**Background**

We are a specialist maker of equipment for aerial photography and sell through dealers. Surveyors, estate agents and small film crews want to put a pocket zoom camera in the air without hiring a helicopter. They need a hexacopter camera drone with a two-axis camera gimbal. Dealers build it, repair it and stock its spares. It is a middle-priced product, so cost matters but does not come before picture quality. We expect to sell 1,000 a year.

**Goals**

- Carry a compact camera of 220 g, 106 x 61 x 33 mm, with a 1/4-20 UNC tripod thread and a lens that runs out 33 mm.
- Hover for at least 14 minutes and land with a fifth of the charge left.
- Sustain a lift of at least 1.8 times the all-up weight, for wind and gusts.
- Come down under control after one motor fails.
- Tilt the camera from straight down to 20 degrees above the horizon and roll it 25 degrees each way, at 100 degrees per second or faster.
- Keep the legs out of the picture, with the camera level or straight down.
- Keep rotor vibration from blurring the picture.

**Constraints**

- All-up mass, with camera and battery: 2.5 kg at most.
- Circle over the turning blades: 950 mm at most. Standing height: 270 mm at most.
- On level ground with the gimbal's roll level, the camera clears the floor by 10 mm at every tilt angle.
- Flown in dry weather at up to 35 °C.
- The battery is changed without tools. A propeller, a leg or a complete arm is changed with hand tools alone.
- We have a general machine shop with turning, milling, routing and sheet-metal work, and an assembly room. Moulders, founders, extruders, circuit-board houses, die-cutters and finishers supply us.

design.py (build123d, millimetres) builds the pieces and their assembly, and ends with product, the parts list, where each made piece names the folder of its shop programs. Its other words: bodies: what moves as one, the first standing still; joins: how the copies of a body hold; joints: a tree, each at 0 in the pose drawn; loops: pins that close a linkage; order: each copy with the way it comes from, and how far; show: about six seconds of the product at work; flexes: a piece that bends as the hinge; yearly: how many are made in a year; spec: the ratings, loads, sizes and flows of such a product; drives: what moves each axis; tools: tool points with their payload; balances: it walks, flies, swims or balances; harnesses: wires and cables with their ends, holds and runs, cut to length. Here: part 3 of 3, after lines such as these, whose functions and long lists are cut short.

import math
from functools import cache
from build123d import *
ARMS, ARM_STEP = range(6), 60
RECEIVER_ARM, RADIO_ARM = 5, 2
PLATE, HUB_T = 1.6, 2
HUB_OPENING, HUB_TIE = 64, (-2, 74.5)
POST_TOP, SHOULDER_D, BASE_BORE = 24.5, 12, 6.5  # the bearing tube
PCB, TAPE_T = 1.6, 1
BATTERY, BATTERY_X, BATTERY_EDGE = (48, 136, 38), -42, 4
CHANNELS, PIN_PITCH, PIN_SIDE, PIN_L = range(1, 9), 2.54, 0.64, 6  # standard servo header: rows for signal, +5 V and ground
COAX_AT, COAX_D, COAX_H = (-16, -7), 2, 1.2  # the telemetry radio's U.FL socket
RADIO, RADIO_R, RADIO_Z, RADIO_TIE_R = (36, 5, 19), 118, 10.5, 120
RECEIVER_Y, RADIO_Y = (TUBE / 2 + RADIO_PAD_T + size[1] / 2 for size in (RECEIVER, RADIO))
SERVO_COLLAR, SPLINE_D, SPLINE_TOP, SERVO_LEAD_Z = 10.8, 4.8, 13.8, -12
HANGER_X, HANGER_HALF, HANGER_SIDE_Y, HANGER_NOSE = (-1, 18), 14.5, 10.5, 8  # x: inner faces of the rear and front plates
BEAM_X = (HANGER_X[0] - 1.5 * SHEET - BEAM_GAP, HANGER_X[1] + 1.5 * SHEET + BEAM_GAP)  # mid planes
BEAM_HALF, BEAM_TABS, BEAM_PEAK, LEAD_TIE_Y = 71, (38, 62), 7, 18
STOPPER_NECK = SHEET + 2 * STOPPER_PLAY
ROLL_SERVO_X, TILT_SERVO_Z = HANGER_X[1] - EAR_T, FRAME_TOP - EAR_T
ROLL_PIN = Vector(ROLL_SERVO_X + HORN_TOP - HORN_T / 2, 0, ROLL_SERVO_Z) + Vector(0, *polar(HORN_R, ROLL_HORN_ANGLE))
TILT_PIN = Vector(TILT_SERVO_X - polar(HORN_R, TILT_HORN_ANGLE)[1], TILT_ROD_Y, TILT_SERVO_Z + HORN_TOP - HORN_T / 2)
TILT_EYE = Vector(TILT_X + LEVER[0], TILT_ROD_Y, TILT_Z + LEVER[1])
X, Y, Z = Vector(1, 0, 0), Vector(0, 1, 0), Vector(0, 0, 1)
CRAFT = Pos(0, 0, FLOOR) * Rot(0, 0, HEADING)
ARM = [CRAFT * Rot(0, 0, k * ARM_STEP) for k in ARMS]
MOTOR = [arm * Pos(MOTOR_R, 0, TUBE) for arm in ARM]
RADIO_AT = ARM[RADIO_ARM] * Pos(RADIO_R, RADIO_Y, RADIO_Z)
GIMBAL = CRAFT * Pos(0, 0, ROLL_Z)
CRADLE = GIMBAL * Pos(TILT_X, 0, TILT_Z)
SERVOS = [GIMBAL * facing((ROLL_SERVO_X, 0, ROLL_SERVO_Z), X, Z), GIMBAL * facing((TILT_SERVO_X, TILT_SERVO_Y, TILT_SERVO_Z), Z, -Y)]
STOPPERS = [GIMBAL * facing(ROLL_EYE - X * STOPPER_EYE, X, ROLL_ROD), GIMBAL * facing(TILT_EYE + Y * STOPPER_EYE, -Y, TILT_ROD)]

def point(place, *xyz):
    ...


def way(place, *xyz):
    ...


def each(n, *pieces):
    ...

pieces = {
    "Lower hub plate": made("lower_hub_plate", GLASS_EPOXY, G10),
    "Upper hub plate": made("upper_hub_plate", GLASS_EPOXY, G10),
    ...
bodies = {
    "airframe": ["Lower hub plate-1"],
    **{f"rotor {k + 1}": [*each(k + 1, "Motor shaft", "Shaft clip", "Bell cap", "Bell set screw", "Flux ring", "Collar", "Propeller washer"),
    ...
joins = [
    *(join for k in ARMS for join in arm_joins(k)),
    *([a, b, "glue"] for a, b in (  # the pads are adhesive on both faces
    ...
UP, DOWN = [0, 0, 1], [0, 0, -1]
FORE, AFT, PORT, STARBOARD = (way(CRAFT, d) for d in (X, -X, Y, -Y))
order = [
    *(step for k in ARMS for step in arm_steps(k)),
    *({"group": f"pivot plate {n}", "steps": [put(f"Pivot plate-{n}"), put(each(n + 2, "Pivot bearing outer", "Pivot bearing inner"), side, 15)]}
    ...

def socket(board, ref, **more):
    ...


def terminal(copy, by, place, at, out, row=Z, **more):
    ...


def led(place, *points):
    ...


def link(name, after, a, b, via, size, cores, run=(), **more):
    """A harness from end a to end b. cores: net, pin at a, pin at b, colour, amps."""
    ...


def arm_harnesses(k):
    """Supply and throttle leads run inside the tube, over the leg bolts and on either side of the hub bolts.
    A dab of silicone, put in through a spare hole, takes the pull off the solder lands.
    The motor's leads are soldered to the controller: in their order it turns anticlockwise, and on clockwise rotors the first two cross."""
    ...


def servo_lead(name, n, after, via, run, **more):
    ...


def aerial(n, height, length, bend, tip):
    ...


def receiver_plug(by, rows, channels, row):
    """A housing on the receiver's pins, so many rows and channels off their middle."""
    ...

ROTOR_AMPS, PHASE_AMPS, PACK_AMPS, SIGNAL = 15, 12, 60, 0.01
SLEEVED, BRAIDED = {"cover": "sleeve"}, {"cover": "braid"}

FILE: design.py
# Rails
#   PACK, VBAT  11.1 V from the battery through its 8 AWG lead (68 A), the XT90 plug (90 A, 120 A in bursts) and the shunt: 19 A in hover, 30 A in fast flight.
#               Full thrust takes 111 A and warms the lead by 0.8 K a second; after 5 s the autopilot, which reads the shunt, eases it to 60 A, which lifts twice the weight.
#               No fuse is common to all rotors. Pulling the plug cuts all drives. The pack has no cut-off and is charged off the craft; at 10.5 V the autopilot lands.
#   VBAT_n      one branch an arm, behind its own 25 A fuse: 16 AWG silicone (21 A), 15 A rated, 18.5 A at full thrust. A short there leaves five rotors running.
#   +5V3        5.3 V from the power board's first converter, whose 1 A inlet fuse passes 1.9 A: the autopilot, 0.5 A with all that it feeds.
#               Receiver, GPS and telemetry radio each have a 0.2 A resettable fuse on the autopilot board.
#   +5V         5 V from the second converter, whose 1 A inlet fuse passes 2 A: the two servos, 1.4 A with both stalled.
# Motors and sensors
#   Rotor n     speed controller n, by "Phases n"; it is fed by "Supply n", and commanded by autopilot output n over "Outputs" and "Throttle n".
#   Servos      outputs 7 (roll) and 8 (tilt), over "Outputs" and their own leads; each holds its driver and position pot.
#   Receiver    inputs 1 to 8, by "Inputs"; the transmitter's switch disarms the rotors. GPS and radio: a serial port each, by "GPS" and "Telemetry".
#   Battery voltage and current: two analogue inputs, by "Power module". Gyro, compass and barometer are on the autopilot board.
harnesses = [
    *(harness for k in ARMS for harness in arm_harnesses(k)),
    link("Battery lead", "Battery-1", socket("Power board-1", "J7", amps=90, mm2=10),
         terminal("Battery-1", "lead", CRAFT, (BATTERY_X, -BATTERY[1] / 2, -18), -Y, X, pitch=7.2),
         [104, *led(CRAFT, (-5, -113, 4), (-21, -117, -10), (-38, -98, -19))], "AWG8 silicone", [("GND", 1, 1, "black", PACK_AMPS), ("PACK", 2, 2, "red", PACK_AMPS)]),
    link("Power module", "Thumb nut-4", socket("Power board-1", "J8"), socket("Autopilot board-1", "J3"),
         [104, *led(CRAFT, (0, 65, 11), (0, 66, 21), (1, 58, 43), (2, 42, 62), (2, 25, 69))], "AWG26",
         [(net, pin, pin, colour, amps) for pin, (net, colour, amps) in enumerate(
             [("+5V3", "red", 0.5)] * 2 + [("CURRENT", "black", SIGNAL), ("VOLTAGE", "black", SIGNAL)] + [("GND", "black", 0.5)] * 2, 1)], SLEEVED),
    link("Outputs", "Thumb nut-4", socket("Power board-1", "J9"), socket("Autopilot board-1", "J2"),
         [75, *led(CRAFT, (-53, -31, 11), (-57, -31, 21), (-60, -18, 38), (-55, -3, 52))], "AWG28",
         [*((f"OUT{n}", n, 2 * n - 1, "black", SIGNAL) for n in CHANNELS), ("GND", 9, 2, "black", SIGNAL)], BRAIDED),
    {"name": "Inputs", "after": "Radio pad-1",  # a servo plug across the three rows of channel 1 feeds the receiver; a strip takes the other seven signal pins
     "ends": {"a": socket("Autopilot board-1", "J1"), "first": receiver_plug("Dupont 3", 0, 3.5, -Y), "rest": receiver_plug("Dupont 7", 1, -0.5, -Z)},
     "holds": {"fork": {"at": point(ARM[RECEIVER_ARM], 70, 22, 8), "along": way(ARM[RECEIVER_ARM], 3, -1, 0)}},
     "runs": [{"via": ["a", 85, *led(CRAFT, (57, -3, 50), (63, -12, 35), (61, -22, 19), (55, -36, 9)), "fork"], **BRAIDED}, ["fork", 21, "first"], ["fork", 20, "rest"]],
     "wires": [["IN1", "a.1", "first.1", "AWG22 black", SIGNAL], ["+5V_RX", "a.2", "first.2", "AWG22 red", 0.1], ["GND", "a.4", "first.3", "AWG22 brown", 0.1],
               *([f"IN{n}", f"a.{2 * n - 1}", f"rest.{n - 1}", "AWG22 black", SIGNAL] for n in CHANNELS[1:])]},
    link("Telemetry", "Radio tie-1", socket("Autopilot board-1", "J4"),
         terminal("Telemetry radio-1", "JST GH 5", ARM[RADIO_ARM], (RADIO_R - RADIO[0] / 2, RADIO_Y, RADIO_Z), -X),
         [135, *led(CRAFT, (-23, 15, 69), (-40, 18, 65), (-52, 26, 45), (-54, 34, 22), (-55, 44, 11), (-57, 62, 10))], "AWG28",
         [("+5V_RADIO", 1, 1, "red", 0.1), ("TO_RADIO", 2, 2, "black", SIGNAL), ("FROM_RADIO", 3, 3, "black", SIGNAL), ("GND", 5, 5, "black", 0.1)], SLEEVED),
    link("GPS", "Radio tie-1", socket("Autopilot board-1", "J5"), socket("GPS board-1", "J1", after="@gps"),
         [75, *led(CRAFT, (2, -23, 68), (2, -33, 65), (1, -43, 68), (0, -45, 77), (-1, -37, 83))], "AWG28",
         [("+5V_GPS>+5V", 1, 1, "red", 0.1), ("TO_GPS", 2, 2, "black", SIGNAL), ("FROM_GPS", 3, 3, "black", SIGNAL), ("GND", 4, 4, "black", 0.1)], SLEEVED),
    servo_lead("Roll servo lead", 1, "Hanger screw-4", [96, *led(CRAFT, (-9, 66, 2), (-5, 61, -8), (1, 45, -13), (1.5, 20, -14), (2, 6, -14))], {"cover": "bonded"}),
    servo_lead("Tilt servo lead", 2, "Hanger screw-4",
               [35, *led(CRAFT, (13, 66, 2), (11, 70, -6)), "hub", 126, *led(CRAFT, (-12, 70, -11), (-13, 58, -33), (-13, 50, -60), (-13, 36, -83)),
                "frame", 70, *led(CRAFT, (-5, 6, -88), (3, 4, -88), (8.5, 14, -88))], SLEEVED,
               holds={"hub": {"tie": "Lower hub plate-1", "at": point(CRAFT, *HUB_TIE, -HUB_T - 1.7), "along": AFT},
                      "frame": {"tie": "Rear beam-1", "at": point(GIMBAL, BEAM_X[0] - 2.7, LEAD_TIE_Y, TILT_SERVO_Z + SERVO_LEAD_Z), "along": STARBOARD}}),
    aerial(1, 17, 70, (176, 4), (200, -31)),
    aerial(2, 12, 70, (176, -3), (197, -38)),
    {"name": "Telemetry aerial", "after": "Radio tie-1",  # it hangs under the arm; its last 82 mm, a quarter wave at 915 MHz, have no screen
     "ends": {"a": terminal("Telemetry radio-1", "U.FL", RADIO_AT, (COAX_AT[0], PCB + COAX_H - RADIO[1] / 2, COAX_AT[1]), Y, X, exit=way(RADIO_AT, -1, 0, -2)),
              "b": {"by": "open", "at": point(ARM[RADIO_ARM], 106, 15, -88), "out": way(RADIO_AT, -1, 0, 4)}},
     "runs": [["a", 100, *led(ARM[RADIO_ARM], (93, 15, -22), (98, 15, -56)), "b"]], "cables": [{"kind": "grey coax", "d": 1.1, "from": "a", "to": "b"}]},
]


def spin(turns):
    """All six rotors, each in its own sense."""
    return {f"rotor {k + 1}": (360 if k % 2 else -360) * turns for k in ARMS}


product = {
    "name": "Hexacopter camera drone",
    "yearly": 1000,
    "pieces": pieces,
    "bodies": bodies,
    "joins": joins,
    "joints": [
        *({"name": f"rotor {k + 1}", "type": "hinge", "on": "airframe", "moves": f"rotor {k + 1}", "at": point(MOTOR[k], 0, 0, POST_TOP / 2), "axis": UP} for k in ARMS),
        {"name": "roll", "type": "hinge", "on": "airframe", "moves": "roll frame", "at": point(GIMBAL, sum(HANGER_X) / 2, 0, 0), "axis": FORE, "range": [-30, 30]},
        {"name": "tilt", "type": "hinge", "on": "roll frame", "moves": "cradle", "at": point(CRADLE, 0, 0, 0), "axis": STARBOARD, "range": [-90, 30]},
        {"name": "roll servo", "type": "hinge", "on": "airframe", "moves": "roll horn", "at": point(SERVOS[0], 0, 0, SERVO_COLLAR), "axis": FORE, "range": [-56, 68]},
        {"name": "tilt servo", "type": "hinge", "on": "roll frame", "moves": "tilt horn", "at": point(SERVOS[1], 0, 0, SERVO_COLLAR), "axis": UP, "range": [-89, 27]},
        {"name": "roll swivel", "type": "hinge", "on": "roll frame", "moves": "roll rod", "at": point(STOPPERS[0], 0, 0, -STOPPER_NECK / 2), "axis": FORE},
        {"name": "tilt swivel", "type": "hinge", "on": "cradle", "moves": "tilt stopper", "at": point(STOPPERS[1], 0, 0, -STOPPER_NECK / 2), "axis": STARBOARD},
        # The tilt horn swings in a level plane, so the thin wire bows sideways by up to 4.5 mm
        {"name": "tilt rod flex", "type": "hinge", "on": "tilt stopper", "moves": "tilt rod", "at": point(GIMBAL, TILT_EYE), "axis": way(STOPPERS[1], Y),
         "range": [-2, 4], "flexes": "Tilt pushrod-1"},
    ],
    "loops": [
        {"between": ["roll rod", "roll horn"], "at": point(GIMBAL, ROLL_PIN), "axis": FORE},
        {"between": ["tilt rod", "tilt horn"], "at": point(GIMBAL, TILT_PIN), "axis": UP, "type": "ball"},
    ],
    "drives": [  # a rotor reaches 7000 rpm and 11 N at 18.5 A; the servos count with the least ratio of their linkages
        *({"joint": f"rotor {k + 1}", "by": each(k + 1, "Stator core", "Flux ring"), "rated": 0.16, "peak": 0.2, "speed": 42000} for k in ARMS),
        {"joint": "roll", "by": each(1, "Servo case", "Servo output"), "rated": 0.18, "peak": 0.54, "speed": 220},
        {"joint": "tilt", "by": each(2, "Servo case", "Servo output"), "rated": 0.07, "peak": 0.22, "speed": 340},
    ],
    "tools": [{"on": "Shelf-1", "at": point(CRADLE, 0, 0, 0), "payload_kg": 0.22}],
    "balances": True,
    "harnesses": harnesses,
    "order": order,
    "show": [
        {"move": {**spin(2), "tilt": -45}, "seconds": 1, "steady": True},
        {"move": {**spin(4), "tilt": -90}, "seconds": 1, "steady": True},
        {"move": {**spin(6), "tilt": -20}, "seconds": 1, "steady": True},
        {"move": {**spin(8), "tilt": 0, "roll": 24}, "seconds": 1, "steady": True},
        {"move": {**spin(10), "tilt": 20, "roll": -24}, "seconds": 1, "steady": True},
        {"move": {**spin(12), "tilt": 0, "roll": 0}, "seconds": 1, "steady": True},
    ],
    "spec": {
        "grams": 2150,
        "volts": 11.1,
        "loads": [{"on": "Motor base-1", "newtons": 11, "way": UP}],  # full thrust of a rotor; the other five arms are loaded alike
    },
}
